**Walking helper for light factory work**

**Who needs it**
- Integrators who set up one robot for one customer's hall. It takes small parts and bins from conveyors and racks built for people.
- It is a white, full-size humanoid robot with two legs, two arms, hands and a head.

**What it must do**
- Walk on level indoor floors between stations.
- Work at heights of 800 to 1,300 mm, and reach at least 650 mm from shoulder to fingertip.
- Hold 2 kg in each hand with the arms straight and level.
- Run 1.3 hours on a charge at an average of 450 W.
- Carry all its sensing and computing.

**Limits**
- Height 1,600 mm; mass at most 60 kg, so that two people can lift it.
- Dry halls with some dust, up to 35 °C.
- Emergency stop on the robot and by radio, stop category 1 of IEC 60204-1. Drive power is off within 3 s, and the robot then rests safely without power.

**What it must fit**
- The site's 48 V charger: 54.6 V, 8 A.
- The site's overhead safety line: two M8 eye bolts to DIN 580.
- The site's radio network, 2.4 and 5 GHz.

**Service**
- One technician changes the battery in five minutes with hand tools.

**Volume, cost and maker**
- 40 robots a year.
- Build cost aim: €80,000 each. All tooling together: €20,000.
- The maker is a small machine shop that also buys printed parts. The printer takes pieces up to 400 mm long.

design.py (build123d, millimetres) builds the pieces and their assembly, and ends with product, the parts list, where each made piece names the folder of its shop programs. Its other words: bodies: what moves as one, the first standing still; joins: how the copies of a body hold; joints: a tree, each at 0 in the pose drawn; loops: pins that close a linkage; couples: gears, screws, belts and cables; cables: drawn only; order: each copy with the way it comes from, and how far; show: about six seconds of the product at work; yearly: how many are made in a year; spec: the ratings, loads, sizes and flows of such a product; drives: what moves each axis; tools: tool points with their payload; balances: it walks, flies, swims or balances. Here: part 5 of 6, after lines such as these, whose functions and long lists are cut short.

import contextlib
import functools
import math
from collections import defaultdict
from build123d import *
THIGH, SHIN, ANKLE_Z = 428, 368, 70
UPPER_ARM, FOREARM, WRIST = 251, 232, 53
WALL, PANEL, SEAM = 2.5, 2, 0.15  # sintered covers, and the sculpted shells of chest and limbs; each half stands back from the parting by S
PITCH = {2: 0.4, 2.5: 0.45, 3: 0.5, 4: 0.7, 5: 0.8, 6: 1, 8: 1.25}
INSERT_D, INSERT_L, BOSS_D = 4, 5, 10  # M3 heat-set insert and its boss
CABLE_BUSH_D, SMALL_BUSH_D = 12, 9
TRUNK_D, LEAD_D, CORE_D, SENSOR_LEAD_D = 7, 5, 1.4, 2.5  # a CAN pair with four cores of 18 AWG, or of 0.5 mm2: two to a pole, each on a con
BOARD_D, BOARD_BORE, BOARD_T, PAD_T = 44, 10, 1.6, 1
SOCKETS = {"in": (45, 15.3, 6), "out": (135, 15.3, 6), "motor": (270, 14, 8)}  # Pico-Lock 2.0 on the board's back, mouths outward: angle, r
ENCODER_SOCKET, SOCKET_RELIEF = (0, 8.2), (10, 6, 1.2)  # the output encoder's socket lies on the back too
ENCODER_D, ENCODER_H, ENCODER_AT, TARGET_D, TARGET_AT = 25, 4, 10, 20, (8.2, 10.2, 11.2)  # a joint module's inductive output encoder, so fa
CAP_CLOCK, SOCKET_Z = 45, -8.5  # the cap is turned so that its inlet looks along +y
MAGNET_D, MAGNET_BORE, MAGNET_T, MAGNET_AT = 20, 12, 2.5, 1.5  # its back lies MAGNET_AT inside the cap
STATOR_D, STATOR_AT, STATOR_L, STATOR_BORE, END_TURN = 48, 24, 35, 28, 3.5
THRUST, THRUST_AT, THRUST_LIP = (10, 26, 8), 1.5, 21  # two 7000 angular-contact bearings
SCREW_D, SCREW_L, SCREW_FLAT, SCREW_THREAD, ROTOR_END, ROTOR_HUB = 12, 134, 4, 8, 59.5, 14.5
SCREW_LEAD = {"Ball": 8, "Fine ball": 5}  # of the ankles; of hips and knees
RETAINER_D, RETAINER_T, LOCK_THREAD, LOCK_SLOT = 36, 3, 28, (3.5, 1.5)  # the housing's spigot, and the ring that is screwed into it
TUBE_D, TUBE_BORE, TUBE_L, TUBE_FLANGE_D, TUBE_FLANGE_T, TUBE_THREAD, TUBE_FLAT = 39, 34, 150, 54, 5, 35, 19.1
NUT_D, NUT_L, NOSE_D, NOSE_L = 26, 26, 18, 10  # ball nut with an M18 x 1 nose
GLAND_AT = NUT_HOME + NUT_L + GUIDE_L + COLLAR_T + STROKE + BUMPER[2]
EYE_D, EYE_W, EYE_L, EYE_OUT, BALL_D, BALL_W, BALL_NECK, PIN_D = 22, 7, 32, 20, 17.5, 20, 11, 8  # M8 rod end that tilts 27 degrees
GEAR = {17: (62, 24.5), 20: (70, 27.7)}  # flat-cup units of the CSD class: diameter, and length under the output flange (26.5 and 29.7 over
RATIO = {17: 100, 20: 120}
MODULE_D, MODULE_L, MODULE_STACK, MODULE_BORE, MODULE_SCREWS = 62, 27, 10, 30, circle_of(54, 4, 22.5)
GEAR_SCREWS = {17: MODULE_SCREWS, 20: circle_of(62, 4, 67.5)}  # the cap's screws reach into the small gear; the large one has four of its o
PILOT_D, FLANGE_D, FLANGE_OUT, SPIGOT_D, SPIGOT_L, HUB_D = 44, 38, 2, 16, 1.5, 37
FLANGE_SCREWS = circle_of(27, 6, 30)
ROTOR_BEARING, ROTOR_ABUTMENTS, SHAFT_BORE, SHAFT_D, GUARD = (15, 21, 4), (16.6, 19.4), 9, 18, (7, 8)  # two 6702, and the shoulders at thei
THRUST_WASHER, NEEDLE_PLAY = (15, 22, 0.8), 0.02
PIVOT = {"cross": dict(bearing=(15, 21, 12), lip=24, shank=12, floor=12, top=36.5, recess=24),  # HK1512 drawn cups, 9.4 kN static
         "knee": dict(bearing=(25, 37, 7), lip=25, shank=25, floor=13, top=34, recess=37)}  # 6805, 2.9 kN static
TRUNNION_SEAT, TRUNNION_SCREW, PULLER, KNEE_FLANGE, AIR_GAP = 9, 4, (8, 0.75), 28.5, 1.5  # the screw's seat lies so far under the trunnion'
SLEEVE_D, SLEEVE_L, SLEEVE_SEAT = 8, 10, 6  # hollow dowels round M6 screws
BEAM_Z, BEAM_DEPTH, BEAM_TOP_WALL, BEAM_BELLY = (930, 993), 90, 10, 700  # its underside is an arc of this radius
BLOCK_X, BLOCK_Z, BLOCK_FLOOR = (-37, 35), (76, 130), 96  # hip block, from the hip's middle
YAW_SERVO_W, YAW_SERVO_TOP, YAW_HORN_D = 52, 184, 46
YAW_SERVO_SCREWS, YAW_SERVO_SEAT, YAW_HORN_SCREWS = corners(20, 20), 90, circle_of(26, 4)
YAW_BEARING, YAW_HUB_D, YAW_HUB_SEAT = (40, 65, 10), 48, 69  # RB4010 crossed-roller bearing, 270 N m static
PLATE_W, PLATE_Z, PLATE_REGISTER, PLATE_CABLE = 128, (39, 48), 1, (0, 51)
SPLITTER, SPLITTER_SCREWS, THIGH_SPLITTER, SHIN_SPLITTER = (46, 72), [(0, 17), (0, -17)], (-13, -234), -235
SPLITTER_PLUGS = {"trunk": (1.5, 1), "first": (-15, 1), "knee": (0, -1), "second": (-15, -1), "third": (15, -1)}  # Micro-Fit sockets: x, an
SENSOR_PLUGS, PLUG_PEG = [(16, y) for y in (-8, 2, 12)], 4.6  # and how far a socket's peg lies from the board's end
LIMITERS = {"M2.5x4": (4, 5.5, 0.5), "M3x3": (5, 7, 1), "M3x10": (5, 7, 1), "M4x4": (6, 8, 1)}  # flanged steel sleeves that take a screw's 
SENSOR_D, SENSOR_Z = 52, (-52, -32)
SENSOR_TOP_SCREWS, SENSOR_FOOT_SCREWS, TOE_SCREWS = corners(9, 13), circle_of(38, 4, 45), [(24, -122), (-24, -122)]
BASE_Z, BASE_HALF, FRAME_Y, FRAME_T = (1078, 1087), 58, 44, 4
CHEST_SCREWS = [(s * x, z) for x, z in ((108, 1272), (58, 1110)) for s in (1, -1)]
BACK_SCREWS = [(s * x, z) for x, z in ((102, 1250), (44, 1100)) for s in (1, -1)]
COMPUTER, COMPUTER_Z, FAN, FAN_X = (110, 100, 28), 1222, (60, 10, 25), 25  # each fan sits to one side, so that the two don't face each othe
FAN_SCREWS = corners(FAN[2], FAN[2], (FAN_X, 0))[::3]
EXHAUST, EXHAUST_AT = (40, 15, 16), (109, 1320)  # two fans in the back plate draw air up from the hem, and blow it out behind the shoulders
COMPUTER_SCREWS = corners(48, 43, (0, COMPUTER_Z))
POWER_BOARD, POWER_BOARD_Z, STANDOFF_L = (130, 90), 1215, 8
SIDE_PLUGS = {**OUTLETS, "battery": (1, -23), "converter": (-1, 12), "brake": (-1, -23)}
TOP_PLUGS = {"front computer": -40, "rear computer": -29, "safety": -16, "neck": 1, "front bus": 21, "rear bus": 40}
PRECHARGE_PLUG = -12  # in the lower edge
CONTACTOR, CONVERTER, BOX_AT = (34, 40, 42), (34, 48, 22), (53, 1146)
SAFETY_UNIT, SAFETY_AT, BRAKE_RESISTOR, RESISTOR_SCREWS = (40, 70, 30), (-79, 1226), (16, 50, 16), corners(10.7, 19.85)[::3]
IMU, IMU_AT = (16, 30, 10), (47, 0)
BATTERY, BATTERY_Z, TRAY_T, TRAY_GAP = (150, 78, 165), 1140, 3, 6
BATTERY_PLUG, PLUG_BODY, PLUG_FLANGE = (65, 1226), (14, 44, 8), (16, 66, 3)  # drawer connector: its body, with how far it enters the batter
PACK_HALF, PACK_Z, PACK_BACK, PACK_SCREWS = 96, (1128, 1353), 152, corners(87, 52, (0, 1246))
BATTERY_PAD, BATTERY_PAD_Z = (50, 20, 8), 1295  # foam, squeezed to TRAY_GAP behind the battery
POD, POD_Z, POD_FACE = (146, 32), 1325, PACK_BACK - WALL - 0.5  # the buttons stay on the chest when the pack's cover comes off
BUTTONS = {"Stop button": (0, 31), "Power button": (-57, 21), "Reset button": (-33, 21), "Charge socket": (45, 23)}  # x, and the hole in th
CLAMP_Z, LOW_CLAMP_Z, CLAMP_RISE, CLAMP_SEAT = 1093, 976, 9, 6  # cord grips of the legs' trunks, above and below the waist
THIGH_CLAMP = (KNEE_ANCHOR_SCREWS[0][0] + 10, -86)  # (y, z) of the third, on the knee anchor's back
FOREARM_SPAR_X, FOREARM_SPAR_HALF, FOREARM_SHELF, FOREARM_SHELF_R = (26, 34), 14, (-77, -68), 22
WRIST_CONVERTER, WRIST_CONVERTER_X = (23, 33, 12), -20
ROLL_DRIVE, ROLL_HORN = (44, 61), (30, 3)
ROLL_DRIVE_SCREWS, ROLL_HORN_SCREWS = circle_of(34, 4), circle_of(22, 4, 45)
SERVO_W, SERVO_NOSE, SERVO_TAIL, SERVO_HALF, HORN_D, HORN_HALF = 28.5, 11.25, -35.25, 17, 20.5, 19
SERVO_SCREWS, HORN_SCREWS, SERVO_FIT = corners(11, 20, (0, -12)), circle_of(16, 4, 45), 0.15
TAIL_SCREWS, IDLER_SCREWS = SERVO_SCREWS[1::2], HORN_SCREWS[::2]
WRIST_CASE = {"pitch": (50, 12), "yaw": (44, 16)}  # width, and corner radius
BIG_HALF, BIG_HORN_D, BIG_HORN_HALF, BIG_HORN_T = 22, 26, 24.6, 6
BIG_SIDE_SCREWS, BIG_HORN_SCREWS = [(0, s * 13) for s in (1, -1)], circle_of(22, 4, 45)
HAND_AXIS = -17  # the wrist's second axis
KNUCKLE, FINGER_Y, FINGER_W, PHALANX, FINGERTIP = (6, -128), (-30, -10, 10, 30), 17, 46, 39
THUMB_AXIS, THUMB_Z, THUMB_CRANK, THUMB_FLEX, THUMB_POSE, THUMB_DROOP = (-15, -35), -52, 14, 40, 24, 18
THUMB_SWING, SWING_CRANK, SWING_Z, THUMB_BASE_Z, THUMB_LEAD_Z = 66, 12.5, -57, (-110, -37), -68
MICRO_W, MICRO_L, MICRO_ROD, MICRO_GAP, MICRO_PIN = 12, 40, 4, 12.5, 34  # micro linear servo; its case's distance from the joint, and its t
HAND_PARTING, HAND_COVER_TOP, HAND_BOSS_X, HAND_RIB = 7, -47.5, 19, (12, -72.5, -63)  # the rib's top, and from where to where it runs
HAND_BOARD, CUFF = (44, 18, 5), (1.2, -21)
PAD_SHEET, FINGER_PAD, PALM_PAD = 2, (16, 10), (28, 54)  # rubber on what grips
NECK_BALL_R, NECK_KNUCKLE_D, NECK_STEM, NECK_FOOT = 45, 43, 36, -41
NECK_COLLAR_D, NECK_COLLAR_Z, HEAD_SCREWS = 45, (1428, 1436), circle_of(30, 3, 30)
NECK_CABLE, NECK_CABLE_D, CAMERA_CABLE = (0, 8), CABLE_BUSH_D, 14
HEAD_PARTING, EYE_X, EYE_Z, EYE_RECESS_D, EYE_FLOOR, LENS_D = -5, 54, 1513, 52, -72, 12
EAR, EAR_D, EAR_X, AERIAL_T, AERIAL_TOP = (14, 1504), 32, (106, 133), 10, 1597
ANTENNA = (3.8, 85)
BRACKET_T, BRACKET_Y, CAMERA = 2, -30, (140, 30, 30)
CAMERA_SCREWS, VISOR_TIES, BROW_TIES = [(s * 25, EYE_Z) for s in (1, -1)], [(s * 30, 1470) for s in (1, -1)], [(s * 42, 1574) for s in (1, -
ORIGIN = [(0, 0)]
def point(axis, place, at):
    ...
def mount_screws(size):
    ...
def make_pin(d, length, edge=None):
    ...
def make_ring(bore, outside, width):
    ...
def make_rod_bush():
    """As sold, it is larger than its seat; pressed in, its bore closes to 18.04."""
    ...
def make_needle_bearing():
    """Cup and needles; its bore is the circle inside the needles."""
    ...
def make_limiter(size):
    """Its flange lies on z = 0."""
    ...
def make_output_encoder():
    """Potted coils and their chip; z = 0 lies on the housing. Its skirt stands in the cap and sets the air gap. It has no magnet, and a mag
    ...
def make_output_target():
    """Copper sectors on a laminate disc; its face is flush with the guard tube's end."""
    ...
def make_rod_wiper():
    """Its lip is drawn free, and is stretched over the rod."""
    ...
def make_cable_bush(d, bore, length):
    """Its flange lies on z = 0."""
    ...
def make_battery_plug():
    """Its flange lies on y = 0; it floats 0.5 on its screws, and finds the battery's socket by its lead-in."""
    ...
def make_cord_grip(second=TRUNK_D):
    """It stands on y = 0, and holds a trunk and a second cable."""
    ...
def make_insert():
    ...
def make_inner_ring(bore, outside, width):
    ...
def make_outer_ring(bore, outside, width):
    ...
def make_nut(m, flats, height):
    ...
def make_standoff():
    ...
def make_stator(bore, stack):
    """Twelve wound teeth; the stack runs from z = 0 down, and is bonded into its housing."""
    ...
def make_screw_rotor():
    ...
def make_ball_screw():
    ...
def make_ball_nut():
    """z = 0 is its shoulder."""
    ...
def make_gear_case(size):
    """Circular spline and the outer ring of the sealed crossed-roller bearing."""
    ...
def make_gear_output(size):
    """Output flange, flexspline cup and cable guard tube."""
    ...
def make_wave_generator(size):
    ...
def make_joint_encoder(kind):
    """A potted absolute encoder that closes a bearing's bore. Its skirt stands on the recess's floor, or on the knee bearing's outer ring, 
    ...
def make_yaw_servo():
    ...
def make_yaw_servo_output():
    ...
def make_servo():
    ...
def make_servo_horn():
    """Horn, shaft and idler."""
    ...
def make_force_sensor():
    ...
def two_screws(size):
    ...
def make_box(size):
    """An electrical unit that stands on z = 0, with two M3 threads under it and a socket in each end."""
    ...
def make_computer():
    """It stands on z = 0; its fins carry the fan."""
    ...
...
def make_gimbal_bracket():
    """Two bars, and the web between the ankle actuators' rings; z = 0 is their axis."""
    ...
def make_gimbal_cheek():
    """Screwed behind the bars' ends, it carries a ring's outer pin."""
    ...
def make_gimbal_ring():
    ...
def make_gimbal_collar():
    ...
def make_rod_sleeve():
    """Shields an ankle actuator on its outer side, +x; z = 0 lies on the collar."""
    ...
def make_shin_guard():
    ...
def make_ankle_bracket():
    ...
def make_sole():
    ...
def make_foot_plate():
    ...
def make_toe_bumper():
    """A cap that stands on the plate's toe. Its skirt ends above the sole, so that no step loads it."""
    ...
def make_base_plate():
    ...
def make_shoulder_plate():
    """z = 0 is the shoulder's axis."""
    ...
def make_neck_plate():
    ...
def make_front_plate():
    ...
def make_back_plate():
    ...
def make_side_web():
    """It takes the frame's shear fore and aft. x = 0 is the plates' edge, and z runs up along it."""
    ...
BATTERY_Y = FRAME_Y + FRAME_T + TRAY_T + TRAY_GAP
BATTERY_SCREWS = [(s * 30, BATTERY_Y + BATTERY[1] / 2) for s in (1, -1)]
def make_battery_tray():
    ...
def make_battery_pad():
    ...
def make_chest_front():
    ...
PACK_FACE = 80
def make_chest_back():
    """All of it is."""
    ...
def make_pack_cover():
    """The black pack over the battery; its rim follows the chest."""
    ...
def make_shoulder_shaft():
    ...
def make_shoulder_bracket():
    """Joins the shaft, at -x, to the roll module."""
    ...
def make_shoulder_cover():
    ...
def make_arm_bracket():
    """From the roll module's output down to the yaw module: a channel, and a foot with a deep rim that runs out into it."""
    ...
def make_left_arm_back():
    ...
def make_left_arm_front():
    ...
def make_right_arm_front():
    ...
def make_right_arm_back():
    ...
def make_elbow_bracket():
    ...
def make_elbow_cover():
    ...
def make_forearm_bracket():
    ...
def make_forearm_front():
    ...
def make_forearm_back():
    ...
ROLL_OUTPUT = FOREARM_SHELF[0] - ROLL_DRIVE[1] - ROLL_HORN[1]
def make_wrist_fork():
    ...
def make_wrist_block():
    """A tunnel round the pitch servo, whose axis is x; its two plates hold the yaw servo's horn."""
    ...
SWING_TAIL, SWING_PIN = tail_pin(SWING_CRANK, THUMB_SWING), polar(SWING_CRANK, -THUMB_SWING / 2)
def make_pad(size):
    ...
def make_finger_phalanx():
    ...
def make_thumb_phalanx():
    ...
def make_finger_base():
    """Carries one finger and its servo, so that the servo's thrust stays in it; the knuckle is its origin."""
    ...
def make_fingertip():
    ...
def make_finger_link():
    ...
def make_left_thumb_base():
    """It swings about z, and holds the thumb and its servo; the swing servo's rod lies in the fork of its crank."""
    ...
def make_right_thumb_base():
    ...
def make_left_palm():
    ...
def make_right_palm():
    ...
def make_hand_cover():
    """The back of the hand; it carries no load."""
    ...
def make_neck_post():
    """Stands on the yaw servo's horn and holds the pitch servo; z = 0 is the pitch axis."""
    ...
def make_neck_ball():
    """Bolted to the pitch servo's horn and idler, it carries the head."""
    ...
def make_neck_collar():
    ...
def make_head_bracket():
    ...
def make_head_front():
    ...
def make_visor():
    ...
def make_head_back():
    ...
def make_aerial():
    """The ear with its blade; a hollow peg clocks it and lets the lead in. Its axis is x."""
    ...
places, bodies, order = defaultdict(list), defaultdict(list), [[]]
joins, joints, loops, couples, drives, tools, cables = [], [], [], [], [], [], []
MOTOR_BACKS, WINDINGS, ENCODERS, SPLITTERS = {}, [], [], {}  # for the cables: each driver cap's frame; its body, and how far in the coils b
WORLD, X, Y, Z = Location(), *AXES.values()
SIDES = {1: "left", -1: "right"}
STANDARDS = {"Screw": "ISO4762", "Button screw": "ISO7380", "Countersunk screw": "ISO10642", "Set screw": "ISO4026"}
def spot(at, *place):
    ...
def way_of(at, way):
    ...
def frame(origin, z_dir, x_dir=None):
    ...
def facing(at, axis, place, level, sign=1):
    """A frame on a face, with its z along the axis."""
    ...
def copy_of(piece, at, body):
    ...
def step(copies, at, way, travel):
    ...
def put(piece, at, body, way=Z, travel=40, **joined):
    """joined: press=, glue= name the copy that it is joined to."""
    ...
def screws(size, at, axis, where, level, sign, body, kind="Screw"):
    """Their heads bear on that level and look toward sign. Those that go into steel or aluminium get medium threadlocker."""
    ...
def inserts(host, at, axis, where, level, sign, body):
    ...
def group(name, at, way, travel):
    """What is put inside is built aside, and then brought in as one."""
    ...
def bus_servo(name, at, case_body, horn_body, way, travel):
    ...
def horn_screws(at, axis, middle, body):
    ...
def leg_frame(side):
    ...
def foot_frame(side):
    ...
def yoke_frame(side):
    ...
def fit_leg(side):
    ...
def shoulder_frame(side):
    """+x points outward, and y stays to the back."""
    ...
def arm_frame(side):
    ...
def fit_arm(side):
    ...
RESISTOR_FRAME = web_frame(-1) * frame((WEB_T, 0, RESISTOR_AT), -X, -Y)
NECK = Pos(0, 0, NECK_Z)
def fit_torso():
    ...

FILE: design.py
def fit_head():
    put("Neck post", NECK, "neck", Z, 10)
    step([copy_of("Washer M2", NECK * Pos(*place, NECK_FOOT + 3), "neck") for place in HORN_SCREWS], NECK, Z, 8)
    screws("M2x6", NECK, "z", HORN_SCREWS, NECK_FOOT + 3.3, 1, "neck")
    bus_servo("neck pitch", NECK * frame((0, 0, 0), X, Y), "neck", "head", Y, 70)
    for side in (1, -1):
        screws("M2.5x8", NECK, "x", TAIL_SCREWS, side * (SERVO_HALF + 3), side, "neck")
    with group("neck cover", NECK, Z, 70):
        inserts(put("Neck ball", NECK, "head"), WORLD, "z", HEAD_SCREWS, NECK_COLLAR_Z[0], 1, "head")
    horn_screws(NECK, "x", (0, 0), "head")
    put("Neck collar", WORLD, "head", Z, 10)
    bracket = put("Head bracket", WORLD, "head", Z, 10)
    put("Cable bush", Pos(*NECK_CABLE, NECK_COLLAR_Z[1] + BRACKET_T), "head", Z, 12, press=bracket)
    screws("M3x16", WORLD, "z", HEAD_SCREWS, NECK_COLLAR_Z[1] + BRACKET_T, 1, "head")
    put("Stereo camera", Pos(0, BRACKET_Y, EYE_Z), "head", -Y, 10)
    screws("M3x8", WORLD, "y", CAMERA_SCREWS, BRACKET_Y + BRACKET_T, 1, "head")
    with group("brow", WORLD, -Y, 100):
        inserts(put("Head front", WORLD, "head"), WORLD, "y", BROW_TIES, HEAD_PARTING - SEAM - 1, 1, "head")
    with group("face", WORLD, -Y, 80):
        visor = put("Visor", WORLD, "head")
        inserts(visor, WORLD, "y", VISOR_TIES, BRACKET_Y, 1, "head")
        for side in (1, -1):
            put("Eye window", facing(WORLD, "y", (side * EYE_X, EYE_Z), EYE_FLOOR + 1, -1), "head", Z, 30, glue=visor)
    with group("skull", WORLD, Y, 100):
        shell = put("Head back", WORLD, "head")
        for side in (1, -1):
            inserts(shell, WORLD, "x", [EAR], side * EAR_X[0], side, "head")
            at = Pos(0, *EAR) * Rot(0, 0, 90 - 90 * side)
            blade = put("Aerial", at, "head", X, 15)
            put("Antenna", at * Pos(EAR_X[1] - AERIAL_T / 2, 0, 7), "head", Z, 95, glue=blade)
            screws("M3x10", WORLD, "x", [EAR], side * (EAR_X[0] + 4), side, "head")
    screws("M3x12", WORLD, "y", VISOR_TIES, BRACKET_Y + BRACKET_T + 4, 1, "head")
    screws("M3x10", WORLD, "y", BROW_TIES, HEAD_PARTING - SEAM + 3, 1, "head")


def fit_chest():
    with group("breast", WORLD, -Y, 110):
        inserts(put("Chest front", WORLD, "torso"), WORLD, "y", CHEST_SCREWS, -FRAME_Y - FRAME_T, 1, "torso")
    screws("M3x10", WORLD, "y", CHEST_SCREWS, -FRAME_Y, 1, "torso")
    with group("back", WORLD, Y, 130):
        inserts(put("Chest back", WORLD, "torso"), WORLD, "y", PACK_SCREWS, PACK_FACE, 1, "torso")
        for button, (x, _) in BUTTONS.items():
            at = facing(WORLD, "y", (x, POD_Z), POD_FACE)
            put(button, at, "torso", Z, 35)
            put("Button nut", at * Pos(0, 0, -8), "torso", -Z, 60)
    screws("M3x8", WORLD, "y", BACK_SCREWS, FRAME_Y + FRAME_T + 4, 1, "torso")
    battery = put("Battery", Pos(0, BATTERY_Y, BATTERY_Z), "torso", Y, 100)
    screws("M4x10", WORLD, "z", BATTERY_SCREWS, BATTERY_Z - TRAY_T, -1, "torso")
    put("Battery pad", facing(WORLD, "y", (0, BATTERY_PAD_Z), BATTERY_Y + BATTERY[1]), "torso", Z, 10, glue=battery)
    put("Pack cover", WORLD, "torso", Y, 90)
    screws("M3x10", WORLD, "y", PACK_SCREWS, PACK_FACE + 4, 1, "torso")


bodies["pelvis"] = []
fit_torso()
fit_head()
fit_chest()
for limb in SIDES:
    fit_leg(limb)
for limb in SIDES:
    fit_arm(limb)


# Cables. Each has a bight for the travel of the joints that it crosses


def via(body, at, *where, side=1):
    """Points of a cable on one body; side = -1 mirrors them across the frame's x."""
    return [(body, (at * Pos(side * x, y, z)).position) for x, y, z in where]


def cable(d, *runs):
    path = [stop for run in runs for stop in run]
    legs = [(b - a).normalized() for (_, a), (_, b) in zip(path, path[1:])]
    ways = [(a + b).normalized() for a, b in zip([legs[0], *legs], [*legs, legs[-1]])]
    cables.append({"d": d, "finish": "black rubber", "through": [[body, spot(Pos(place), 0, 0, 0), way_of(WORLD, way)] for (body, place), way in zip(path, ways)]})


def into_driver(name, body):
    """The last of a lead, to a driver board's inlet."""
    return via(body, MOTOR_BACKS[name], (0, BOARD_D / 2, SOCKET_Z))


def onward(name, body, *runs):
    """From a module's outlet along its hollow shaft. Its cores lie flat round the cap's back, and are clicked into their plug once they are threaded."""
    mouth = (0, 0, 1 - ENCODER_AT - ENCODER_H)
    cable(CORE_D, via(body, MOTOR_BACKS[name], (-BOARD_D / 2, 0, SOCKET_Z), (-26, -2.5, -8.8), (-25, -7.5, -10.5), (-18, -9, -13.4), (-11, -5.5, -14.9), (-3.5, -1.7, -15), mouth))
    cable(LEAD_D, via(body, MOTOR_BACKS[name], mouth, (0, 0, 0), (0, 0, MODULE_L)), *runs)


def from_splitter(body, name):
    """A Micro-Fit socket by its name, or a sensor's by its number."""
    if name in SPLITTER_PLUGS:
        x, end = SPLITTER_PLUGS[name]
        return via(body, SPLITTERS[body], *((x, end * (SPLITTER[1] / 2 + out), STANDOFF_L + BOARD_T + 3) for out in (0, 5)))
    return via(body, SPLITTERS[body], *((*SENSOR_PLUGS[name], STANDOFF_L + BOARD_T + out) for out in (1, 6)))


def side_plug(name):
    """From the power board's left or right edge, back through the window beside it."""
    side, z = SIDE_PLUGS[name]
    return via("torso", Pos(0, 0, POWER_BOARD_Z + z), (POWER_BOARD[0] / 2, -61, 0), (77, -55.5, 0), (83, -44, 0), side=side)


def top_plug(name):
    x = TOP_PLUGS[name]
    return via("torso", Pos(0, 0, POWER_BOARD_Z + POWER_BOARD[1] / 2), (x, -60, 0), (0.9 * x, -58, 16), (0.8 * x, -46, 27))


def wire_torso():
    on = functools.partial(via, "torso", WORLD)
    (px, pz), inner, top = BATTERY_PLUG, FRAME_Y - 8, COMPUTER_Z + COMPUTER[1] / 2 - 1
    high, low = (SAFETY_AT[1] + s * (SAFETY_UNIT[1] / 2 - 1) for s in (1, -1))
    button = lambda name: on(*((BUTTONS[name][0], y, POD_Z) for y in (POD_FACE - 24, 76)))
    cable(10, on((px, inner, pz - 12), (px, 16, 1208), (56, -2, 1188), (51, -8, 1165)))
    cable(10, side_plug("battery"), on((82, -24, 1192), (71, -10, 1181), (63, -8, 1165)))
    cable(LEAD_D, on((52, -6, 1127), (50, -14, 1114), (36, -32, 1117), (0, -39, 1119), (-26, -36, 1110), (-44, -28, 1106), (-56, -26, 1112), (-60, -26, 1123)))
    cable(3, on((-54, -26, 1123), (-52, -27, 1116), (-43, -29, 1116), (-32, -36, 1124), (-22, -46, 1130), (-15, -57, 1142), (PRECHARGE_PLUG, -60, 1158), (PRECHARGE_PLUG, -60, POWER_BOARD_Z - POWER_BOARD[1] / 2)))
    cable(6, side_plug("converter"), on((-80, -30, 1214), (-66, -26, 1192), (-62, -26, 1169)))
    cable(4, side_plug("brake"), on((-88, -27, 1199), (-96, -12, 1207), (-98, -2, 1201)), via("torso", RESISTOR_FRAME, (0, BRAKE_RESISTOR[1] / 2, 8)))
    cable(LEAD_D, side_plug("waist"), on((88, -16, 1222), (88, 16, 1196), (70, 32, 1166), (36, 37, 1154), (12, 37, 1152)), into_driver("waist", "torso"))
    cable(4, top_plug("front computer"), on((-31, -33, 1284), (-31, -30, top)))
    cable(4, top_plug("rear computer"), on((-20, 0, 1292), (-19, 24, 1286), (-19, 30, top)))
    cable(4, top_plug("front bus"), on((18, -33, 1284), (19, -30, top)))
    cable(4, top_plug("rear bus"), on((28, 0, 1292), (19, 24, 1286), (19, 30, top)))
    cable(4, on((-44, -30, top), (-44, -22, 1284), (-44, 22, 1284), (-44, 30, top)))
    cable(4, top_plug("safety"), on((-16, -26, 1297), (-40, -4, 1292), (-62, 14, 1278), (-67, 18, high)))
    cable(3, on((-6, -30, top), (-12, -18, 1282), (-48, -2, 1278), (-68, 12, 1273), (-72, 18, high)))
    cable(4, on((-72, 18, low), (-64, 10, 1177), (-30, 2, 1170), (20, -2, 1174), (36, -7, 1175), (41, -8, 1165)))
    cable(3, on((-66, 18, low), (-58, 12, 1182), (-30, 6, 1182), (40, 8, 1186), (59, 14, 1212), (61, 26, 1226), (px - 3, inner, pz)))
    cable(4, button("Stop button"), on((-14, 52, 1326), (-36, 37, 1320), (-52, 31, 1296), (-72, 22, 1276), (-79, 18, high)))
    cable(3, button("Reset button"), on((-38, 52, 1326), (-48, 38, 1318), (-60, 35, 1292), (-80, 24, 1276), (-86, 18, high)))
    cable(3, button("Power button"), on((-40, 60, 1335), (0, 52, 1334), (36, 42, 1326), (47, 30, 1306), (59, 26, 1274), (62, 27, 1250), (px - 3, inner, pz + 16)))
    cable(LEAD_D, button("Charge socket"), on((48, 52, 1326), (54, 37, 1314), (64, 33, 1282), (71, 24, 1256), (70, 25, 1240), (px + 2, inner, pz + 10)))
    cable(3, on((47, 14, 1093), (47, 26, 1100), (46, 30, 1125), (44, 30, 1173)))
    for side in (1, -1):
        cable(1.5, on(*((side * x, side * y, z) for x, y, z in ((FAN[0] / 2 - FAN_X, 11, 1230), (12, 11, 1232), (16, 16, 1234)))))
        cable(2, on((EXHAUST_AT[0] - EXHAUST[0] / 2, 54, 1314), (80, 54, 1306), (72, 51, 1295), (62, 42, 1291), (36, 40, 1290), (12, 37, 1285), (6, 30, top), side=side))
    cable(4, top_plug("neck"), on((0, -24, 1292), (-22, -6, 1296), (-32, 6, 1310), (-26, 14, 1326), (-SERVO_W / 2, 16, 1329)))
    cable(4, on((-SERVO_W / 2, 24, 1329), (-28, 24, 1329), (-46, 21, 1325), (-56, 10, 1332), (-48, 3, 1343), (-33, 13, 1346), (-19, 25, 1351)), via("neck", WORLD, (-8, 26, 1364), (-6, 22, 1374), (-6, SERVO_W / 2, 1378)))
    for d, x, end in ((4, 0, [(0, 22, 1468), (0, 30, 1498), (0, 8, 1515), (0, BRACKET_Y, EYE_Z)]),
                      *((1.2, 3 * s, [(16 * s, 34, 1486), (50 * s, 32, 1512), (80 * s, EAR[0], EAR[1] + 9), (126 * s, EAR[0], EAR[1] + 9)]) for s in (1, -1))):
        cable(d, on((32 + x, 30, top), (34 + x, 28, 1286), (42 + x, 22, 1302), (46 + x, 22, 1320), (38 + x, 24, 1335), (24 + x, 24, 1344)), via("neck", WORLD, (6 + x, 29, 1360), (x, 23, 1388)), via("head", WORLD, (x, 13, 1410), (x, 8, 1424), (x, 8, 1442), *end))

def wire_leg(side):
    word, hip, foot_at = SIDES[side], leg_frame(side), foot_frame(side)
    torso, pelvis, block, yoke, thigh, shin, foot = (functools.partial(via, body, at, side=side) for body, at in (
        ("torso", WORLD), ("pelvis", WORLD), ("pelvis", yoke_frame(side)), (f"{word} hip yoke", yoke_frame(side)), (f"{word} thigh", hip), (f"{word} shin", hip * Pos(0, 0, -THIGH)), (f"{word} foot", foot_at)))
    upper, lower = (functools.partial(from_splitter, f"{word} {link}") for link in ("thigh", "shin"))
    ahead, behind = ("second", "third")[::side]
    x, high, low, socket = (TRUNK_D + 1) / 2, FRAME_Y + FRAME_T + CLAMP_RISE, BEAM_DEPTH / 2 + CLAMP_RISE, (YAW_SERVO_W / 2 - 5, YAW_SERVO_TOP - 36)
    encoder, knee_encoder = (PIVOT[kind]["top"] + MAGNET_T + AIR_GAP + 4 for kind in ("cross", "knee"))
    cable(TRUNK_D, side_plug(f"{word} leg"), torso((82, -22, 1206), (74, -2, 1186), (64, 12, 1162), (50, 20, 1147), (32, 32, 1136), (12, 48, 1126), (x, high, CLAMP_Z + 9), (x, high, CLAMP_Z - 8), (x, 61, 1066)),
          pelvis((x, 82, 1040), (x, 76, 1012), (x, low + 2, LOW_CLAMP_Z + 16), (x, low, LOW_CLAMP_Z + 5), (x, low, LOW_CLAMP_Z - 5), (x + 2, low, LOW_CLAMP_Z - 15), (26, 55, 944), (54, 56, 954), (68, 58, 986)), block((-14, 50, 142), (-11, 34, 148), (-11, *socket)))
    # From the yoke, trunk and encoder lead hang in a loop between the hip's actuators, and rise into the thigh's cord grip. The loop's foot rises 47 at full flexion and sinks 15 at full extension.
    y, z = THIGH_CLAMP[0] + CLAMP_RISE, THIGH_CLAMP[1]
    hip_loop = lambda u: [(u, 73, -90), (u, 71, -150), (u, 63, -172), (u, 42, -181), (u, 21, -172), (u, y, -150), (u, y, z - 24), (u, y, z - 5), (u, y, z + 5)]
    cable(TRUNK_D, block((11, *socket), (11, 36, 148), (13, 60, 132), (14, 76, 104), (6, 62, 78)), yoke((*PLATE_CABLE, 56), (*PLATE_CABLE, 37), (1, 67, 17), (3, 74, -14)),
          thigh(*hip_loop(x), (11, y + 1, -65), (26, y + 1, -59), (41, y + 1, -66), (48, 6, -86), (47, -1, -132), (49, -4, -154), (51, -11, -174)), upper("trunk")[::-1])
    cable(SENSOR_LEAD_D, yoke((0, encoder, 0), (-1, 62, 0), (-4, 72, -16)), thigh(*hip_loop(-x), (2, y + 1, -62), (26, y + 1, -52.5), (46, y + 1, -62), (55, 6, -86), (58, 0, -140), (62, 2, -190), (64, -13 + 14 * side, -212)), upper(2)[::-1])
    cable(SENSOR_LEAD_D, thigh((encoder, 0, -6), (46, 1, -24), (42, 4, -70), (42, 6, -110), (50, 6, -145), (66, -4, -190), (67, -13 + 14 * side, -224)), upper(1)[::-1])
    cable(SENSOR_LEAD_D, thigh((knee_encoder, 0, 12 - THIGH), (44, 0, 32 - THIGH), (46, -3, -360), (58, -13, -300), (64, -13 + 14 * side, -256)), upper(0)[::-1])
    cable(LEAD_D, upper("first"), thigh((51, -28 - 6 * side, -164), (48, -41, -142), (36, -44, -130)), into_driver(f"{word} knee", f"{word} knee case"))
    cable(LEAD_D, upper(behind), thigh((50, 4, -286), (43, 11, -296)), into_driver(f"{word} outer hip", f"{word} outer hip case"))
    cable(LEAD_D, upper(ahead), thigh((46, -28, -290), (30, -25, -298), (12, -14, -298), (-6, 6, -298), (-21, 13, -298)), into_driver(f"{word} inner hip", f"{word} inner hip case"))
    cable(LEAD_D, upper("knee"), thigh((49, -8, -315), (45, 14, -350), (26, 28, -366), (6, 35, -378), (0, 38, -400)), shin((0, 30, -36), (0, -12, -63), (0, -22, -92), (0, -33, -124), (0, -33, -168), (0, -24, -184)), lower("knee")[::-1])
    for which, s, plug in (("outer", 1, behind), ("inner", -1, ahead)):
        cable(LEAD_D, lower(plug), shin((8 * s, -23, -183), (5.5 * s, -33, -168), (5.5 * s, -33, -128), (8 * s, -23, -98), (14 * s, -23, -74), (24 * s, -20, -62)), into_driver(f"{word} {which} ankle", f"{word} {which} ankle case"))
    rise = lambda k: lower(k)[::-1]
    cable(SENSOR_LEAD_D, shin((encoder, 0, 6 - SHIN), (44, -2, 28 - SHIN), (42, -6, -306), (29, -7, -283), (8 + 10 * side, -3, -260)), rise(2))
    # The foot's two leads rise in a loop between the ankle's actuators, which they draw down as the shin leans forward.
    cable(SENSOR_LEAD_D, foot((0, encoder, 0), (2, 58, 2), (2, 66, 20)), shin((2, 60, -290), (2, 52, -226), (2, 44, -206), (2, 30, -203), (2, 20, -216), (2, 12, -236), (9 * side, -2, -238)), rise(1))
    cable(3, foot((0, SENSOR_D / 2, -42), (0, 48, -38), (-2, 66, -16), (-3, 71, 18)), shin((-3, 64, -290), (-3, 56, -216), (-3, 46, -195), (-3, 30, -192), (-3, 19, -205), (-2, 11, -224), (8 * side, -2, -226)), rise(0))


def wire_arm(side):
    word, arm = SIDES[side], arm_frame(side)
    elbow = arm * Pos(0, 0, -UPPER_ARM)
    wrist = elbow * Pos(0, 0, -FOREARM)
    palm = wrist * Pos(0, 0, -WRIST - HAND_AXIS)
    shoulder, link, forearm, fork, block = (functools.partial(via, f"{word} {body}", at) for body, at in (
        ("shoulder", shoulder_frame(side)), ("elbow link", elbow), ("forearm", elbow), ("wrist fork", elbow), ("wrist block", wrist)))
    upper, hand = (functools.partial(via, f"{word} {body}", at, side=side) for body, at in (("upper arm", arm), ("hand", palm)))
    cable(LEAD_D, side_plug(f"{word} arm"), via("torso", WORLD, (82, -24, 1249), (71, -6, 1266), (66, 0, 1282), side=side), into_driver(f"{word} shoulder pitch", "torso"))
    onward(f"{word} shoulder pitch", "torso", shoulder((-90, 0, 0), (-54, 2, 0), (-44, 0.5, 0), (-40.5, -6, 0), (-40, -17, 0), (-39, -33, 0), (-35, -42.5, 0)), into_driver(f"{word} shoulder roll", f"{word} shoulder"))
    onward(f"{word} shoulder roll", f"{word} shoulder", upper((0, 24, 0.5), (0, 41, 0), (0, 48.5, -7), (0, 48.5, -24), (0, 44, -42), (0, 35, -52), (-3, 23, -53.5), (-14, 13, -51.5), (-29, 5, -52), (-39, 1, -62), (-35, 0, -73)), into_driver(f"{word} arm yaw", f"{word} upper arm"))
    fan = (-26, 0, 34.5)
    onward(f"{word} arm yaw", f"{word} upper arm", link((0, 0, 106), (4, 0, 58), (-2, 0, 41), (-14, 0, 34.5), fan))
    cable(CORE_D, link(fan, (-35, 0, 33.3), (-39.3, 0, 30.8)), into_driver(f"{word} elbow", f"{word} elbow link"))
    (width, length, height), x = WRIST_CONVERTER, WRIST_CONVERTER_X
    z, socket = FOREARM_SHELF[1] + height - 4, WRIST_CASE["pitch"][0] / 2
    onward(f"{word} elbow", f"{word} elbow link", forearm((20, 0, 0), (35, 0, 0), (42, 1, -8), (40.5, 4, -25), (37.8, 12.5, -40), (29.5, 19, -52), (16, 17, -59), (3, 7, z), (x + width / 2 - 3, 2, z)))
    cable(LEAD_D, forearm((x, length / 2 - 1, z), (x + 1, 22.5, -64), (x + 3, 25, -76), (-9, 26.5, -91), (0, ROLL_DRIVE[0] / 2, FOREARM_SHELF[0] - 24)))
    cable(LEAD_D, forearm((x, 1 - length / 2, z), (x + 2, -22, -56), (-11, -21, -51), (-2, -10, -52), (0, 0, -66), (0, 0, -80), (0, 0, ROLL_OUTPUT)),
          fork((0, 0, -153), (0, 6, -170), (0, 24, -181), (0, 44, -190)), block((0, 50, 24), (0, 41, 8), (0, socket, 6)))
    under = HAND_AXIS - WRIST_CASE["yaw"][0] / 2
    cable(4, block((0, socket, -6), (0, 34, -9), (0, 41, -20), (0, 39, -32)), hand((0, 34.6, -8), (0, 34.6, -22), (0, 33.5, -36), (2, 27, under - 2.8), (7, 15, under - 2.8), (10, 6, under - 2.4), (11, 2, under + 0.8)))
    edge, board = HAND_COVER_TOP - 4 - HAND_BOARD[2], HAND_COVER_TOP - 4
    cable(4, hand((13.5, -1, under + 2), (13.5, -1, under - 6), (13.5, -1, board)))
    for y in FINGER_Y:
        start = [(22, y, edge), (23, y, -64)] if abs(y) < HAND_BOARD[0] / 2 else [(21, math.copysign(HAND_BOARD[0] / 2, y), edge + 2), (22.5, y, -60)]
        cable(2.5, hand(*start, (23.5, y, -73), (20, y, -80)))
    (tx, ty), (u, v) = THUMB_AXIS, SWING_TAIL
    cable(2.5, hand((13, ty + v, edge), (9, ty + v, SWING_Z - 2.3), (tx + u + MICRO_W / 2, ty + v, SWING_Z - 2)))
    cable(2.5, hand((17, 0, edge), (17, 0, -64), (11, 0, THUMB_LEAD_Z), (0, -1, THUMB_LEAD_Z), (tx + 1, ty + 14, THUMB_LEAD_Z)),
          via(f"{word} thumb swing", palm, (tx, ty + 10, THUMB_LEAD_Z), (tx, ty + MICRO_W / 2, THUMB_LEAD_Z), side=side))


def wire_motors():
    """A flat lead from each stator, for its three phases and its thermistor, passes over the board's capacitors and out through the cap's notch, to the socket on the board's back. Each output encoder has a short one."""
    angle, r, _ = SOCKETS["motor"]
    for body, at, coils in WINDINGS:
        cable(CORE_D, via(body, at * Rot(0, 0, angle), (19.5, 0, coils), (20.2, 0, -0.9), (22.5, 0, -1.9), (26.5, 0, -2.4), (29.3, 0, -5.6), (26.5, 0, SOCKET_Z), (r + 5, 0, SOCKET_Z)))
    for body, at in ENCODERS:
        cable(0.7, via(body, at, (0, ENCODER_SOCKET[1] + 2, SOCKET_Z), (0, 13.5, -8.8), (0, 15.6, -10.8), (0, 14.4, -12.6), (0, ENCODER_D / 2, -12.8)))


wire_motors()
wire_torso()
for limb in SIDES:
    wire_leg(limb)
    wire_arm(limb)


# Pieces

AL, AL7, STEEL, NYLON = "aluminium 6061-T6", "aluminium 7075-T6", "stainless steel 303", "PA12"
ANODISED = "#1b1b1c anodised aluminium"
WHITE, BLACK, DARK, BRIGHT, GREY = "#ecece0 paint", "#1b1b1c paint", "#353536 paint", "aluminium", "#86878a paint"


def made(material, finish, *names, **more):
    return {name: {"folder": name.lower().replace(" ", "_"), "material": material, "finish": finish, **more} for name in names}


def bought(name, finish, grams, material="steel", threads=()):
    return {"bought": name, "finish": finish, "material": material, "grams": grams, **({"threads": list(threads)} if threads else {})}


def taps(m, axis, where, a, b, pitch=None, male=False):
    return [{"male": male, "d": m, "pitch": pitch or PITCH[m], "from": list(point(axis, place, a)), "to": list(point(axis, place, b))} for place in where]


def gear_pieces(size, rating, grams):
    length = GEAR[size][1]
    gear = f"strain wave reducer, flat cup, size {size}, {RATIO[size]}:1, {rating}, hollow, with sealed crossed-roller bearing"
    return {f"Gear case {size}": bought(gear, "steel", grams[0], threads=taps(4, "z", mount_screws(size), 0, -10) + taps(3, "z", GEAR_SCREWS[size], -length, 10 - length)),
            f"Gear output {size}": bought(gear, "steel", grams[1], threads=taps(4, "z", FLANGE_SCREWS, FLANGE_OUT, -8.5)),
            f"Wave generator {size}": bought(gear, "steel", grams[2])}


def screw_pieces(kind):
    unit = f"ball screw {SCREW_D} x {SCREW_LEAD[kind]}, ends machined, with M18 x 1 nut"
    return {f"{kind} screw": bought(unit, "steel", 147, threads=taps(8, "z", ORIGIN, 0.5 - ROTOR_END, -ROTOR_END - SCREW_THREAD, 1, True)),
            f"{kind} nut": bought(unit, "steel", 85, threads=taps(NOSE_D, "z", ORIGIN, 0, NOSE_L, 1, True))}


def wrist_pieces(kind, grams):
    side = WRIST_CASE[kind][0] / 2
    return {f"Wrist {kind} servo": bought(WRIST_SERVO[kind], BLACK, grams, AL, taps(2.5, "y", BIG_SIDE_SCREWS, side, side - 7)),
            f"Wrist {kind} horn": bought(WRIST_SERVO[kind], BRIGHT, 22, AL, [t for s in (1, -1) for t in taps(2.5, "z", BIG_HORN_SCREWS, s * BIG_HORN_HALF, s * (BIG_HORN_HALF - BIG_HORN_T))])}


def rings(name, catalogue, grams=None):
    parts = [{"bought": catalogue}] * 2 if grams is None else [bought(catalogue, "steel", g) for g in grams]
    return {f"{name} outer ring": parts[0], f"{name} inner ring": parts[1]}


LEG_MOTOR = "frameless BLDC motor 48 x 35, 48 V, 1.17 N m at 9 A, 3.7 N m peak, with winding thermistor and plug"
ROD_END, BUS_SERVO = "high-misalignment rod end M8", "bus servo 28.5 x 46.5 x 34, 12 V, 353:1, 4.1 N m, CAN, with idler"
WRIST_SERVO = {"pitch": "brushless planetary servo 50 x 50 x 49, 24 V, 36:1, 4 N m continuous, 16 N m peak, CAN, with idler",
               "yaw": "brushless planetary servo 44 x 44 x 49, 24 V, 36:1, 3 N m continuous, 12 N m peak, CAN, with idler"}
YAW_SERVO, ROLL_SERVO = "geared servo 52 x 52, 48 V 200 W, cycloidal 500:1, 44 N m, with sockets in and out", "geared servo actuator 44 x 64, hollow, 48 V, 28:1, 7 N m"
MODULE_MOTOR, MICRO_SERVO = "frameless BLDC motor 48 x 10, 48 V, 0.33 N m, 1.05 N m peak, 5,000 rpm, with winding thermistor and plug", "micro linear servo 12 V, 16 mm stroke, 150 N, self-locking"
OUTPUT_ENCODER = "inductive absolute encoder kit 25 x 8 x 4, hollow, 16 bit, 3.3 V, SSI, with lead and plug"
pieces = {
    **made(AL, ANODISED, "Plain cap", "Module housing", "Large module housing", "Module cap", "Waist column", "Arm tube", "Pelvis beam", "Hip block", "Hip plate", "Shoulder shaft", "Bearing cap"),
    **made(AL, ANODISED, "Motor housing", threads=taps(LOCK_THREAD, "z", ORIGIN, RETAINER_T, -THRUST_AT - 2, 1)),
    **made(AL, BRIGHT, "Bearing retainer", threads=taps(LOCK_THREAD, "z", ORIGIN, RETAINER_T, -THRUST_AT, 1, True)),
    **made(AL7, ANODISED, "Eye cap", "Yaw retainer", "Yaw hub", "Hip yoke", "Cross", "Knee anchor", "Hip anchor", "Shin spine", "Ankle fork", "Gimbal bracket", "Ankle bracket"),
    **made(AL, BRIGHT, "Foot plate", "Base plate", "Shoulder plate", "Neck plate", "Front plate", "Back plate", "Shoulder bracket", "Elbow bracket"),
    **made(AL7, BRIGHT, "Arm bracket", "Forearm bracket", "Gimbal ring", "Gimbal collar", "Gimbal cheek", "Left thigh plate", "Right thigh plate"),
    **made(AL, BRIGHT, "Guide tube", threads=taps(TUBE_THREAD, "z", ORIGIN, TUBE_L, GLAND_AT - 2, 1)),
    **made(AL, ANODISED, "Front cap", threads=taps(TUBE_THREAD, "z", ORIGIN, GLAND_AT, TUBE_L - 2, 1, True)),
    **made(AL7, BRIGHT, "Push rod", "Knee trunnion"),
    **made(STEEL, "stainless steel", "Rotor nut", "Rotor shaft", "Guide key", "Barrel nut"),
    **made("case-hardening steel 16MnCr5", "steel", "Cross trunnion"),
    **made("stainless steel 304", "stainless steel", "Finger link"),
    **made("aluminium 5052-H32", BRIGHT, "Battery tray", "Side web", "Head bracket"),
    **made("acetal (POM)", "white plastic", "Guide bushing"),
    **made("rubber NBR", "black rubber", "Bumper", "Knee buffer", "Sole"),
    **made("foam", "black rubber", "Battery pad"),
    **made("silicone", "grey rubber", "Thermal pad"),
    **made("rubber NBR", "#ecece0 rubber", "Finger pad", "Palm pad"),
    **made("FR4", "green plastic", "Driver board", "Power board", "Splitter"),
    **made(NYLON, WHITE, "Upper thigh front", "Lower thigh front", "Thigh back", "Shin guard", "Chest front", "Chest back", "Shoulder cover", "Left arm front", "Left arm back", "Right arm front", "Right arm back",
           "Elbow cover", "Forearm front", "Forearm back", "Wrist fork", "Wrist block", "Left palm", "Right palm", "Hand cover", "Left thumb base", "Right thumb base",
           "Finger base", "Finger phalanx", "Thumb phalanx", "Fingertip", "Neck ball", "Head front", "Head back"),
    **made(NYLON, DARK, "Visor", "Aerial", "Toe bumper", "Neck post", "Neck collar"),
    **made(NYLON, BLACK, "Pack cover"),
    **made(NYLON, GREY, "Rod sleeve"),
    **gear_pieces(17, "27 N m average, 37 N m peak", (270, 130, 60)), **gear_pieces(20, "34 N m average, 60 N m peak", (390, 170, 90)),
    "Module stator": bought(MODULE_MOTOR, "copper", 82), "Module rotor": bought(MODULE_MOTOR, "blackened steel", 28),
    **rings("Knee bearing", "BEARING 6805"), **rings("Rotor bearing", "ball bearing 6702 ZZ, 15 x 21 x 4", (2, 1.4)),
    **rings("Thrust bearing", "angular contact ball bearing 7000 2RS, 10 x 26 x 8", (13, 6)), **rings("Yaw bearing", "crossed roller bearing RB4010 UU, 40 x 65 x 10", (110, 50)),
    "Needle bearing": bought("drawn cup needle bearing HK1512, 15 x 21 x 12", "steel", 11), "Thrust washer": bought("polymer thrust washer 15 x 22 x 0.8", "grey plastic", 0.3, "PA6"),
    "Hollow dowel": bought(f"hollow dowel {SLEEVE_D} x 6.3 x {SLEEVE_L}", "steel", 1.5),
    **{f"Limiter {size}": bought(f"flanged compression limiter {size}, knurled", "zinc steel", grams) for size, grams in zip(LIMITERS, (0.3, 0.5, 1.1, 0.8))},
    "Output encoder": bought(OUTPUT_ENCODER, "black plastic", 3, "PBT-GF30"), "Output target": bought(OUTPUT_ENCODER, "green plastic", 0.7, "FR4"),
    "Leg motor stator": bought(LEG_MOTOR, "copper", 300), "Leg motor rotor": bought(LEG_MOTOR, "blackened steel", 120),
    **screw_pieces("Ball"), **screw_pieces("Fine ball"),
    "Rod end": bought(ROD_END, "zinc steel", 20, threads=taps(8, "z", ORIGIN, -13, -EYE_L, male=True)), "Rod end ball": bought(ROD_END, "chrome", 15),
    "Jam nut": {"bought": "ISO4035 M8"}, "Nut M3": {"bought": "ISO4032 M3"}, "Washer M2": {"bought": "ISO7089 M2"}, "Insert": {"bought": f"INSERT M3x{INSERT_L}"},
    "Rod bush": bought("plain bearing 18 x 20 x 10", "#c8b060 plastic", 1, "acetal (POM)"), "Rod wiper": bought("rod wiper 18 x 24 x 4", "black rubber", 1, "rubber NBR"),
    "Pivot bush": bought("plain bearing 8 x 10 x 6, steel with PTFE lining", "steel", 1),
    "Encoder magnet": bought("encoder ring magnet 20 x 12 x 2.5", "blackened steel", 4),
    "Cross encoder": bought("absolute magnetic encoder 24, potted, 5 V, CAN", "black plastic", 4, "PBT-GF30"), "Knee encoder": bought("absolute magnetic encoder 37, potted, 5 V, CAN", "black plastic", 8, "PBT-GF30"),
    "Yaw servo": bought(YAW_SERVO, BLACK, 660, AL, taps(3, "z", YAW_SERVO_SCREWS, BLOCK_FLOOR, BLOCK_FLOOR + 10)),
    "Yaw servo output": bought(YAW_SERVO, "steel", 80, threads=taps(5, "z", YAW_HORN_SCREWS, BLOCK_Z[0] + YAW_BEARING[2], BLOCK_Z[0] + YAW_BEARING[2] + 11)),
    "Servo": bought(BUS_SERVO, BLACK, 72, AL, [t for s in (1, -1) for t in taps(2.5, "z", SERVO_SCREWS, s * SERVO_HALF, s * 11)]),
    "Servo horn": bought(BUS_SERVO, BRIGHT, 10, AL, [t for s in (1, -1) for t in taps(2, "z", HORN_SCREWS, s * HORN_HALF, s * 14.5)]),
    **wrist_pieces("pitch", 280), **wrist_pieces("yaw", 175),
    "Roll drive": bought(ROLL_SERVO, BLACK, 235, AL, taps(3, "z", ROLL_DRIVE_SCREWS, 0, 9)),
    "Roll drive output": bought(ROLL_SERVO, "steel", 25, threads=taps(3, "z", ROLL_HORN_SCREWS, ROLL_DRIVE[1] + ROLL_HORN[1], ROLL_DRIVE[1] + ROLL_HORN[1] - 9)),
    "Micro servo": bought(MICRO_SERVO, BLACK, 18, AL), "Micro servo rod": bought(MICRO_SERVO, "steel", 3),
    "Hand controller": bought("six-channel micro servo controller 24 V, with 12 V outputs, CAN, potted", "black plastic", 8, "PBT-GF30"),
    "Force sensor": bought("six-axis force sensor 52 x 20, 5 V, CAN", BRIGHT, 130, AL, taps(4, "z", SENSOR_TOP_SCREWS, SENSOR_Z[1], SENSOR_Z[1] - 9) + taps(5, "z", SENSOR_FOOT_SCREWS, SENSOR_Z[0], SENSOR_Z[0] + 10)),
    "Computer": bought("embedded computer 12 V 40 W with heat sink, four-port CAN FD card and radio card for 2.4 and 5 GHz", BLACK, 430, AL, taps(3, "z", [(x, z - COMPUTER_Z) for x, z in COMPUTER_SCREWS], 0, 8) + taps(3, "z", FAN_SCREWS, COMPUTER[2], COMPUTER[2] - 8)),
    "Fan": bought("fan 60 x 10, 12 V 1.5 W", "black plastic", 26, "PBT-GF30"), "Exhaust fan": bought("fan 40 x 15, 12 V 2 W, 6.5 l/s free, 100 Pa", "black plastic", 22, "PBT-GF30"),
    "Contactor": bought("DC contactor 60 V 100 A, coil 12 V, with mirror contact", "black plastic", 150, "PBT-GF30", taps(3, "z", two_screws(CONTACTOR), 0, 8)),
    "Converter": bought("DC-DC converter 48 V to 12 V 300 W, with fused leads", BRIGHT, 110, AL, taps(3, "z", two_screws(CONVERTER), 0, 8)),
    "Safety unit": bought("two-channel safety controller 12 V 3 W, with radio stop, monitored reset, feedback input and timed outputs", "#e0b818 plastic", 90, "PC", taps(3, "z", two_screws(SAFETY_UNIT), 0, 8)),
    "Brake resistor": bought("aluminium-housed braking resistor 4.7 ohm 50 W, with leads and a 150 C thermal fuse for 60 V DC 15 A in series", "#b89840 anodised aluminium", 36, AL),
    "Battery plug": bought("keyed drawer connector 60 V, 2 x 60 A, 2 x 10 A and 4 signal contacts, floating, 50 N to withdraw", "black plastic", 30, "PBT-GF30"),
    "Wrist converter": bought("DC-DC converter 48 V to 24 V 150 W, potted, current-limited, with output clamp, and with CAN and 48 V looped through", BRIGHT, 30, AL),
    "Inertial unit": bought("inertial measurement unit 5 V, USB", "#d06a20 paint", 12, AL, taps(3, "z", two_screws(IMU), 0, 8)),
    "Battery": bought("lithium-ion battery pack 13S3P of 21700 cells, 48 V 650 Wh, in a case 150 x 78 x 165, with protection board, thermistor, 40 A fuse, and a keyed drawer socket for load, charger and on-off input", "#25324a plastic", 3200, "ABS V0", taps(4, "z", [(x, y - BATTERY_Y) for x, y in BATTERY_SCREWS], 0, 10)),
    "Stop button": bought("emergency stop button 16 mm, 2 NC, 5 A", "red plastic", 20, "PA6", taps(16, "z", ORIGIN, 0, -12, 1, True)),
    "Power button": bought("latching push button 16 mm, 2 A", "stainless steel", 14, "stainless steel 304", taps(16, "z", ORIGIN, 0, -12, 1, True)),
    "Reset button": bought("momentary push button 16 mm, 2 A", "blue plastic", 8, "PA6", taps(16, "z", ORIGIN, 0, -12, 1, True)),
    "Charge socket": bought("keyed panel socket 16 mm, 60 V 10 A, touch-proof", "stainless steel", 15, "zinc", taps(16, "z", ORIGIN, 0, -12, 1, True)),
    "Button nut": bought("panel nut M16 x 1", "black plastic", 1, "PA6", taps(16, "z", ORIGIN, 0, 4, 1)),
    "Stereo camera": bought("stereo depth camera, 108 mm base, USB 5 V 2 W", BLACK, 130, AL, taps(3, "y", [(x, 0) for x, _ in CAMERA_SCREWS], 0, -8)),
    "Cord grip": bought("double cord grip 2 x 7", "black plastic", 3, "PA6"), "Thigh cord grip": bought("double cord grip 7 and 2.5", "black plastic", 3, "PA6"),
    "Cable bush": bought("cable bush 12 x 9", "black plastic", 0.6, "PA6"), "Small cable bush": bought("cable bush 9 x 7.4", "black plastic", 0.3, "PA6"),
    "Antenna": bought("dipole antenna 2.4 and 5 GHz, 3.8 x 85", "black plastic", 3, "brass"),
    "Eye window": bought("smoked window 16 x 1", "#2c2c2e plastic", 0.3, "PC"),
    "Standoff": bought("hex standoff M3 x 8, male and female", "brass", 1.5, "brass", taps(3, "z", ORIGIN, 0, -FRAME_T, male=True) + taps(3, "z", ORIGIN, STANDOFF_L, 1)),
    **{name: {"bought": f"{STANDARDS[kind]} {size}"} for name in places for kind, _, size in [name.rpartition(" ")] if kind in STANDARDS},
    **{name: {"bought": f"ISO2338 {name[4:]}"} for name in places if name.startswith("Pin ")},
    **{name: bought(f"knurled hinge pin {d} x {length}, hardened", "stainless steel", round(0.0062 * d * d * length, 1), "stainless steel 420")
       for name in places if name.startswith("Knurled pin ") for d, length in [map(int, name.split()[-1].split("x"))]},
}


def copies(name, shape):
    return [at * shape for at in places[name]]


if __name__ == "__main__":
    assembly = Compound(children=[
        *copies("Pelvis beam", make_pelvis_beam()),  # Pelvis beam
        *copies("Base plate", make_base_plate()),  # Base plate
        *copies("Module housing", make_module_housing(17)),  # Module housing
        *copies("Large module housing", make_module_housing(20)),  # Large module housing
        *copies("Rotor shaft", make_rotor_shaft()),  # Rotor shaft
        *copies("Module cap", make_module_cap()),  # Module cap
        *copies("Thermal pad", make_thermal_pad()),  # Thermal pad
        *copies("Driver board", make_driver_board()),  # Driver board
        *copies("Waist column", make_column("waist")),  # Waist column
        *copies("Front plate", make_front_plate()),  # Front plate
        *copies("Power board", make_power_board()),  # Power board
        *copies("Shoulder plate", make_shoulder_plate()),  # Shoulder plate
        *copies("Neck plate", make_neck_plate()),  # Neck plate
        *copies("Back plate", make_back_plate()),  # Back plate
        *copies("Side web", make_side_web()),  # Side web
        *copies("Battery tray", make_battery_tray()),  # Battery tray
        *copies("Battery pad", make_battery_pad()),  # Battery pad
        *copies("Neck post", make_neck_post()),  # Neck post
        *copies("Neck ball", make_neck_ball()),  # Neck ball
        *copies("Neck collar", make_neck_collar()),  # Neck collar
        *copies("Head bracket", make_head_bracket()),  # Head bracket
        *copies("Head front", make_head_front()),  # Head front
        *copies("Visor", make_visor()),  # Visor
        *copies("Head back", make_head_back()),  # Head back
        *copies("Aerial", make_aerial()),  # Aerial
        *copies("Chest front", make_chest_front()),  # Chest front
        *copies("Chest back", make_chest_back()),  # Chest back
        *copies("Pack cover", make_pack_cover()),  # Pack cover
        *copies("Hip block", make_hip_block()),  # Hip block
        *copies("Yaw retainer", make_yaw_retainer()),  # Yaw retainer
        *copies("Yaw hub", make_yaw_hub()),  # Yaw hub
        *copies("Hip plate", make_hip_plate()),  # Hip plate
        *copies("Hip yoke", make_hip_yoke()),  # Hip yoke
        *copies("Cross", make_cross()),  # Cross
        *copies("Cross trunnion", make_trunnion("cross")),  # Cross trunnion
        *copies("Bearing cap", make_bearing_cap()),  # Bearing cap
        *copies("Knee anchor", make_knee_anchor()),  # Knee anchor
        *copies("Left thigh plate", make_left_thigh_plate()),  # Left thigh plate
        *copies("Hip anchor", make_hip_anchor()),  # Hip anchor
        *copies("Knee buffer", make_knee_buffer()),  # Knee buffer
        *copies("Right thigh plate", make_right_thigh_plate()),  # Right thigh plate
        *copies("Shin spine", make_shin_spine()),  # Shin spine
        *copies("Ankle fork", make_ankle_fork()),  # Ankle fork
        *copies("Gimbal bracket", make_gimbal_bracket()),  # Gimbal bracket
        *copies("Foot plate", make_foot_plate()),  # Foot plate
        *copies("Toe bumper", make_toe_bumper()),  # Toe bumper
        *copies("Sole", make_sole()),  # Sole
        *copies("Ankle bracket", make_ankle_bracket()),  # Ankle bracket
        *copies("Motor housing", make_motor_housing()),  # Motor housing
        *copies("Bearing retainer", make_bearing_retainer()),  # Bearing retainer
        *copies("Bumper", make_bumper()),  # Bumper
        *copies("Rotor nut", make_rotor_nut()),  # Rotor nut
        *copies("Plain cap", make_plain_cap()),  # Plain cap
        *copies("Push rod", make_push_rod()),  # Push rod
        *copies("Guide bushing", make_guide_bushing()),  # Guide bushing
        *copies("Guide tube", make_guide_tube()),  # Guide tube
        *copies("Gimbal collar", make_gimbal_collar()),  # Gimbal collar
        *copies("Guide key", make_guide_key()),  # Guide key
        *copies("Front cap", make_front_cap()),  # Front cap
        *copies("Gimbal ring", make_gimbal_ring()),  # Gimbal ring
        *copies("Rod sleeve", make_rod_sleeve()),  # Rod sleeve
        *copies("Gimbal cheek", make_gimbal_cheek()),  # Gimbal cheek
        *copies("Knee trunnion", make_trunnion("knee")),  # Knee trunnion
        *copies("Eye cap", make_eye_cap()),  # Eye cap
        *copies("Upper thigh front", make_upper_thigh_front()),  # Upper thigh front
        *copies("Lower thigh front", make_lower_thigh_front()),  # Lower thigh front
        *copies("Thigh back", make_thigh_back()),  # Thigh back
        *copies("Shin guard", make_shin_guard()),  # Shin guard
        *copies("Barrel nut", make_barrel_nut()),  # Barrel nut
        *copies("Shoulder shaft", make_shoulder_shaft()),  # Shoulder shaft
        *copies("Shoulder bracket", make_shoulder_bracket()),  # Shoulder bracket
        *copies("Shoulder cover", make_shoulder_cover()),  # Shoulder cover
        *copies("Arm bracket", make_arm_bracket()),  # Arm bracket
        *copies("Arm tube", make_column("arm")),  # Arm tube
        *copies("Elbow bracket", make_elbow_bracket()),  # Elbow bracket
        *copies("Elbow cover", make_elbow_cover()),  # Elbow cover
        *copies("Forearm bracket", make_forearm_bracket()),  # Forearm bracket
        *copies("Wrist fork", make_wrist_fork()),  # Wrist fork
        *copies("Wrist block", make_wrist_block()),  # Wrist block
        *copies("Left palm", make_left_palm()),  # Left palm
        *copies("Left thumb base", make_left_thumb_base()),  # Left thumb base
        *copies("Fingertip", make_fingertip()),  # Fingertip
        *copies("Finger link", make_finger_link()),  # Finger link
        *copies("Thumb phalanx", make_thumb_phalanx()),  # Thumb phalanx
        *copies("Finger phalanx", make_finger_phalanx()),  # Finger phalanx
        *copies("Finger base", make_finger_base()),  # Finger base
        *copies("Finger pad", make_pad(FINGER_PAD)),  # Finger pad
        *copies("Palm pad", make_pad(PALM_PAD)),  # Palm pad
        *copies("Hand cover", make_hand_cover()),  # Hand cover
        *copies("Forearm front", make_forearm_front()),  # Forearm front
        *copies("Forearm back", make_forearm_back()),  # Forearm back
        *copies("Left arm front", make_left_arm_front()),  # Left arm front
        *copies("Left arm back", make_left_arm_back()),  # Left arm back
        *copies("Right palm", make_right_palm()),  # Right palm
        *copies("Right thumb base", make_right_thumb_base()),  # Right thumb base
        *copies("Right arm front", make_right_arm_front()),  # Right arm front
        *copies("Right arm back", make_right_arm_back()),  # Right arm back
        *copies("Splitter", make_splitter()),  # Splitter

        *copies("Rotor bearing outer ring", make_outer_ring(*ROTOR_BEARING)),  # Rotor bearing outer ring
        *copies("Rotor bearing inner ring", make_inner_ring(*ROTOR_BEARING)),  # Rotor bearing inner ring
        *copies("Module stator", make_stator(MODULE_BORE, MODULE_STACK)),  # Module stator
        *copies("Module rotor", make_ring(SHAFT_D, MODULE_BORE - 1, MODULE_STACK)),  # Module rotor
        *copies("Encoder magnet", make_ring(MAGNET_BORE, MAGNET_D, MAGNET_T)),  # Encoder magnet
        *copies("Gear case 17", make_gear_case(17)),  # Gear case 17
        *copies("Gear output 17", make_gear_output(17)),  # Gear output 17
        *copies("Wave generator 17", make_wave_generator(17)),  # Wave generator 17
        *copies("Inertial unit", make_box(IMU)),  # Inertial unit
        *copies("Computer", make_computer()),  # Computer
        *copies("Fan", make_fan(*FAN)),  # Fan
        *copies("Exhaust fan", make_fan(*EXHAUST)),  # Exhaust fan
        *copies("Contactor", make_box(CONTACTOR)),  # Contactor
        *copies("Converter", make_box(CONVERTER)),  # Converter
        *copies("Standoff", make_standoff()),  # Standoff
        *copies("Servo", make_servo()),  # Servo
        *copies("Servo horn", make_servo_horn()),  # Servo horn
        *copies("Battery plug", make_battery_plug()),  # Battery plug
        *copies("Safety unit", make_box(SAFETY_UNIT)),  # Safety unit
        *copies("Brake resistor", make_brake_resistor()),  # Brake resistor
        *copies("Cord grip", make_cord_grip()),  # Cord grip
        *copies("Thigh cord grip", make_cord_grip(SENSOR_LEAD_D)),  # Thigh cord grip
        *copies("Nut M3", make_nut(3, 5.5, 2.4)),  # Nut M3
        *copies("Washer M2", make_ring(2.2, 5, 0.3)),  # Washer M2
        *copies("Insert", make_insert()),  # Insert
        *copies("Cable bush", make_cable_bush(CABLE_BUSH_D, 9, 9)),  # Cable bush
        *copies("Stereo camera", make_camera()),  # Stereo camera
        *copies("Eye window", make_pin(LENS_D + 4, 1, 0.1)),  # Eye window
        *copies("Antenna", make_pin(*ANTENNA)),  # Antenna
        *copies("Stop button", make_stop_button()),  # Stop button
        *copies("Button nut", make_nut(16, 19, 4)),  # Button nut
        *copies("Power button", make_push_button()),  # Power button
        *copies("Reset button", make_push_button()),  # Reset button
        *copies("Charge socket", make_charge_socket()),  # Charge socket
        *copies("Battery", make_battery()),  # Battery
        *copies("Yaw bearing outer ring", make_outer_ring(*YAW_BEARING)),  # Yaw bearing outer ring
        *copies("Yaw bearing inner ring", make_inner_ring(*YAW_BEARING)),  # Yaw bearing inner ring
        *copies("Yaw servo", make_yaw_servo()),  # Yaw servo
        *copies("Yaw servo output", make_yaw_servo_output()),  # Yaw servo output
        *copies("Needle bearing", make_needle_bearing()),  # Needle bearing
        *copies("Thrust washer", make_ring(THRUST_WASHER[0] + 0.1, *THRUST_WASHER[1:])),  # Thrust washer
        *copies("Hollow dowel", make_ring(6.3, SLEEVE_D, SLEEVE_L)),  # Hollow dowel
        *copies("Limiter M2.5x4", make_limiter("M2.5x4")),  # Limiter M2.5x4
        *copies("Limiter M3x3", make_limiter("M3x3")),  # Limiter M3x3
        *copies("Limiter M4x4", make_limiter("M4x4")),  # Limiter M4x4
        *copies("Limiter M3x10", make_limiter("M3x10")),  # Limiter M3x10
        *copies("Output encoder", make_output_encoder()),  # Output encoder
        *copies("Output target", make_output_target()),  # Output target
        *copies("Cross encoder", make_joint_encoder("cross")),  # Cross encoder
        *copies("Force sensor", make_force_sensor()),  # Force sensor
        *copies("Thrust bearing outer ring", make_outer_ring(*THRUST)),  # Thrust bearing outer ring
        *copies("Thrust bearing inner ring", make_inner_ring(*THRUST)),  # Thrust bearing inner ring
        *copies("Ball screw", make_ball_screw()),  # Ball screw
        *copies("Ball nut", make_ball_nut()),  # Ball nut
        *copies("Fine ball screw", make_ball_screw()),  # Fine ball screw
        *copies("Fine ball nut", make_ball_nut()),  # Fine ball nut
        *copies("Leg motor stator", make_stator(STATOR_BORE, STATOR_L)),  # Leg motor stator
        *copies("Leg motor rotor", make_screw_rotor()),  # Leg motor rotor
        *copies("Rod bush", make_rod_bush()),  # Rod bush
        *copies("Rod wiper", make_rod_wiper()),  # Rod wiper
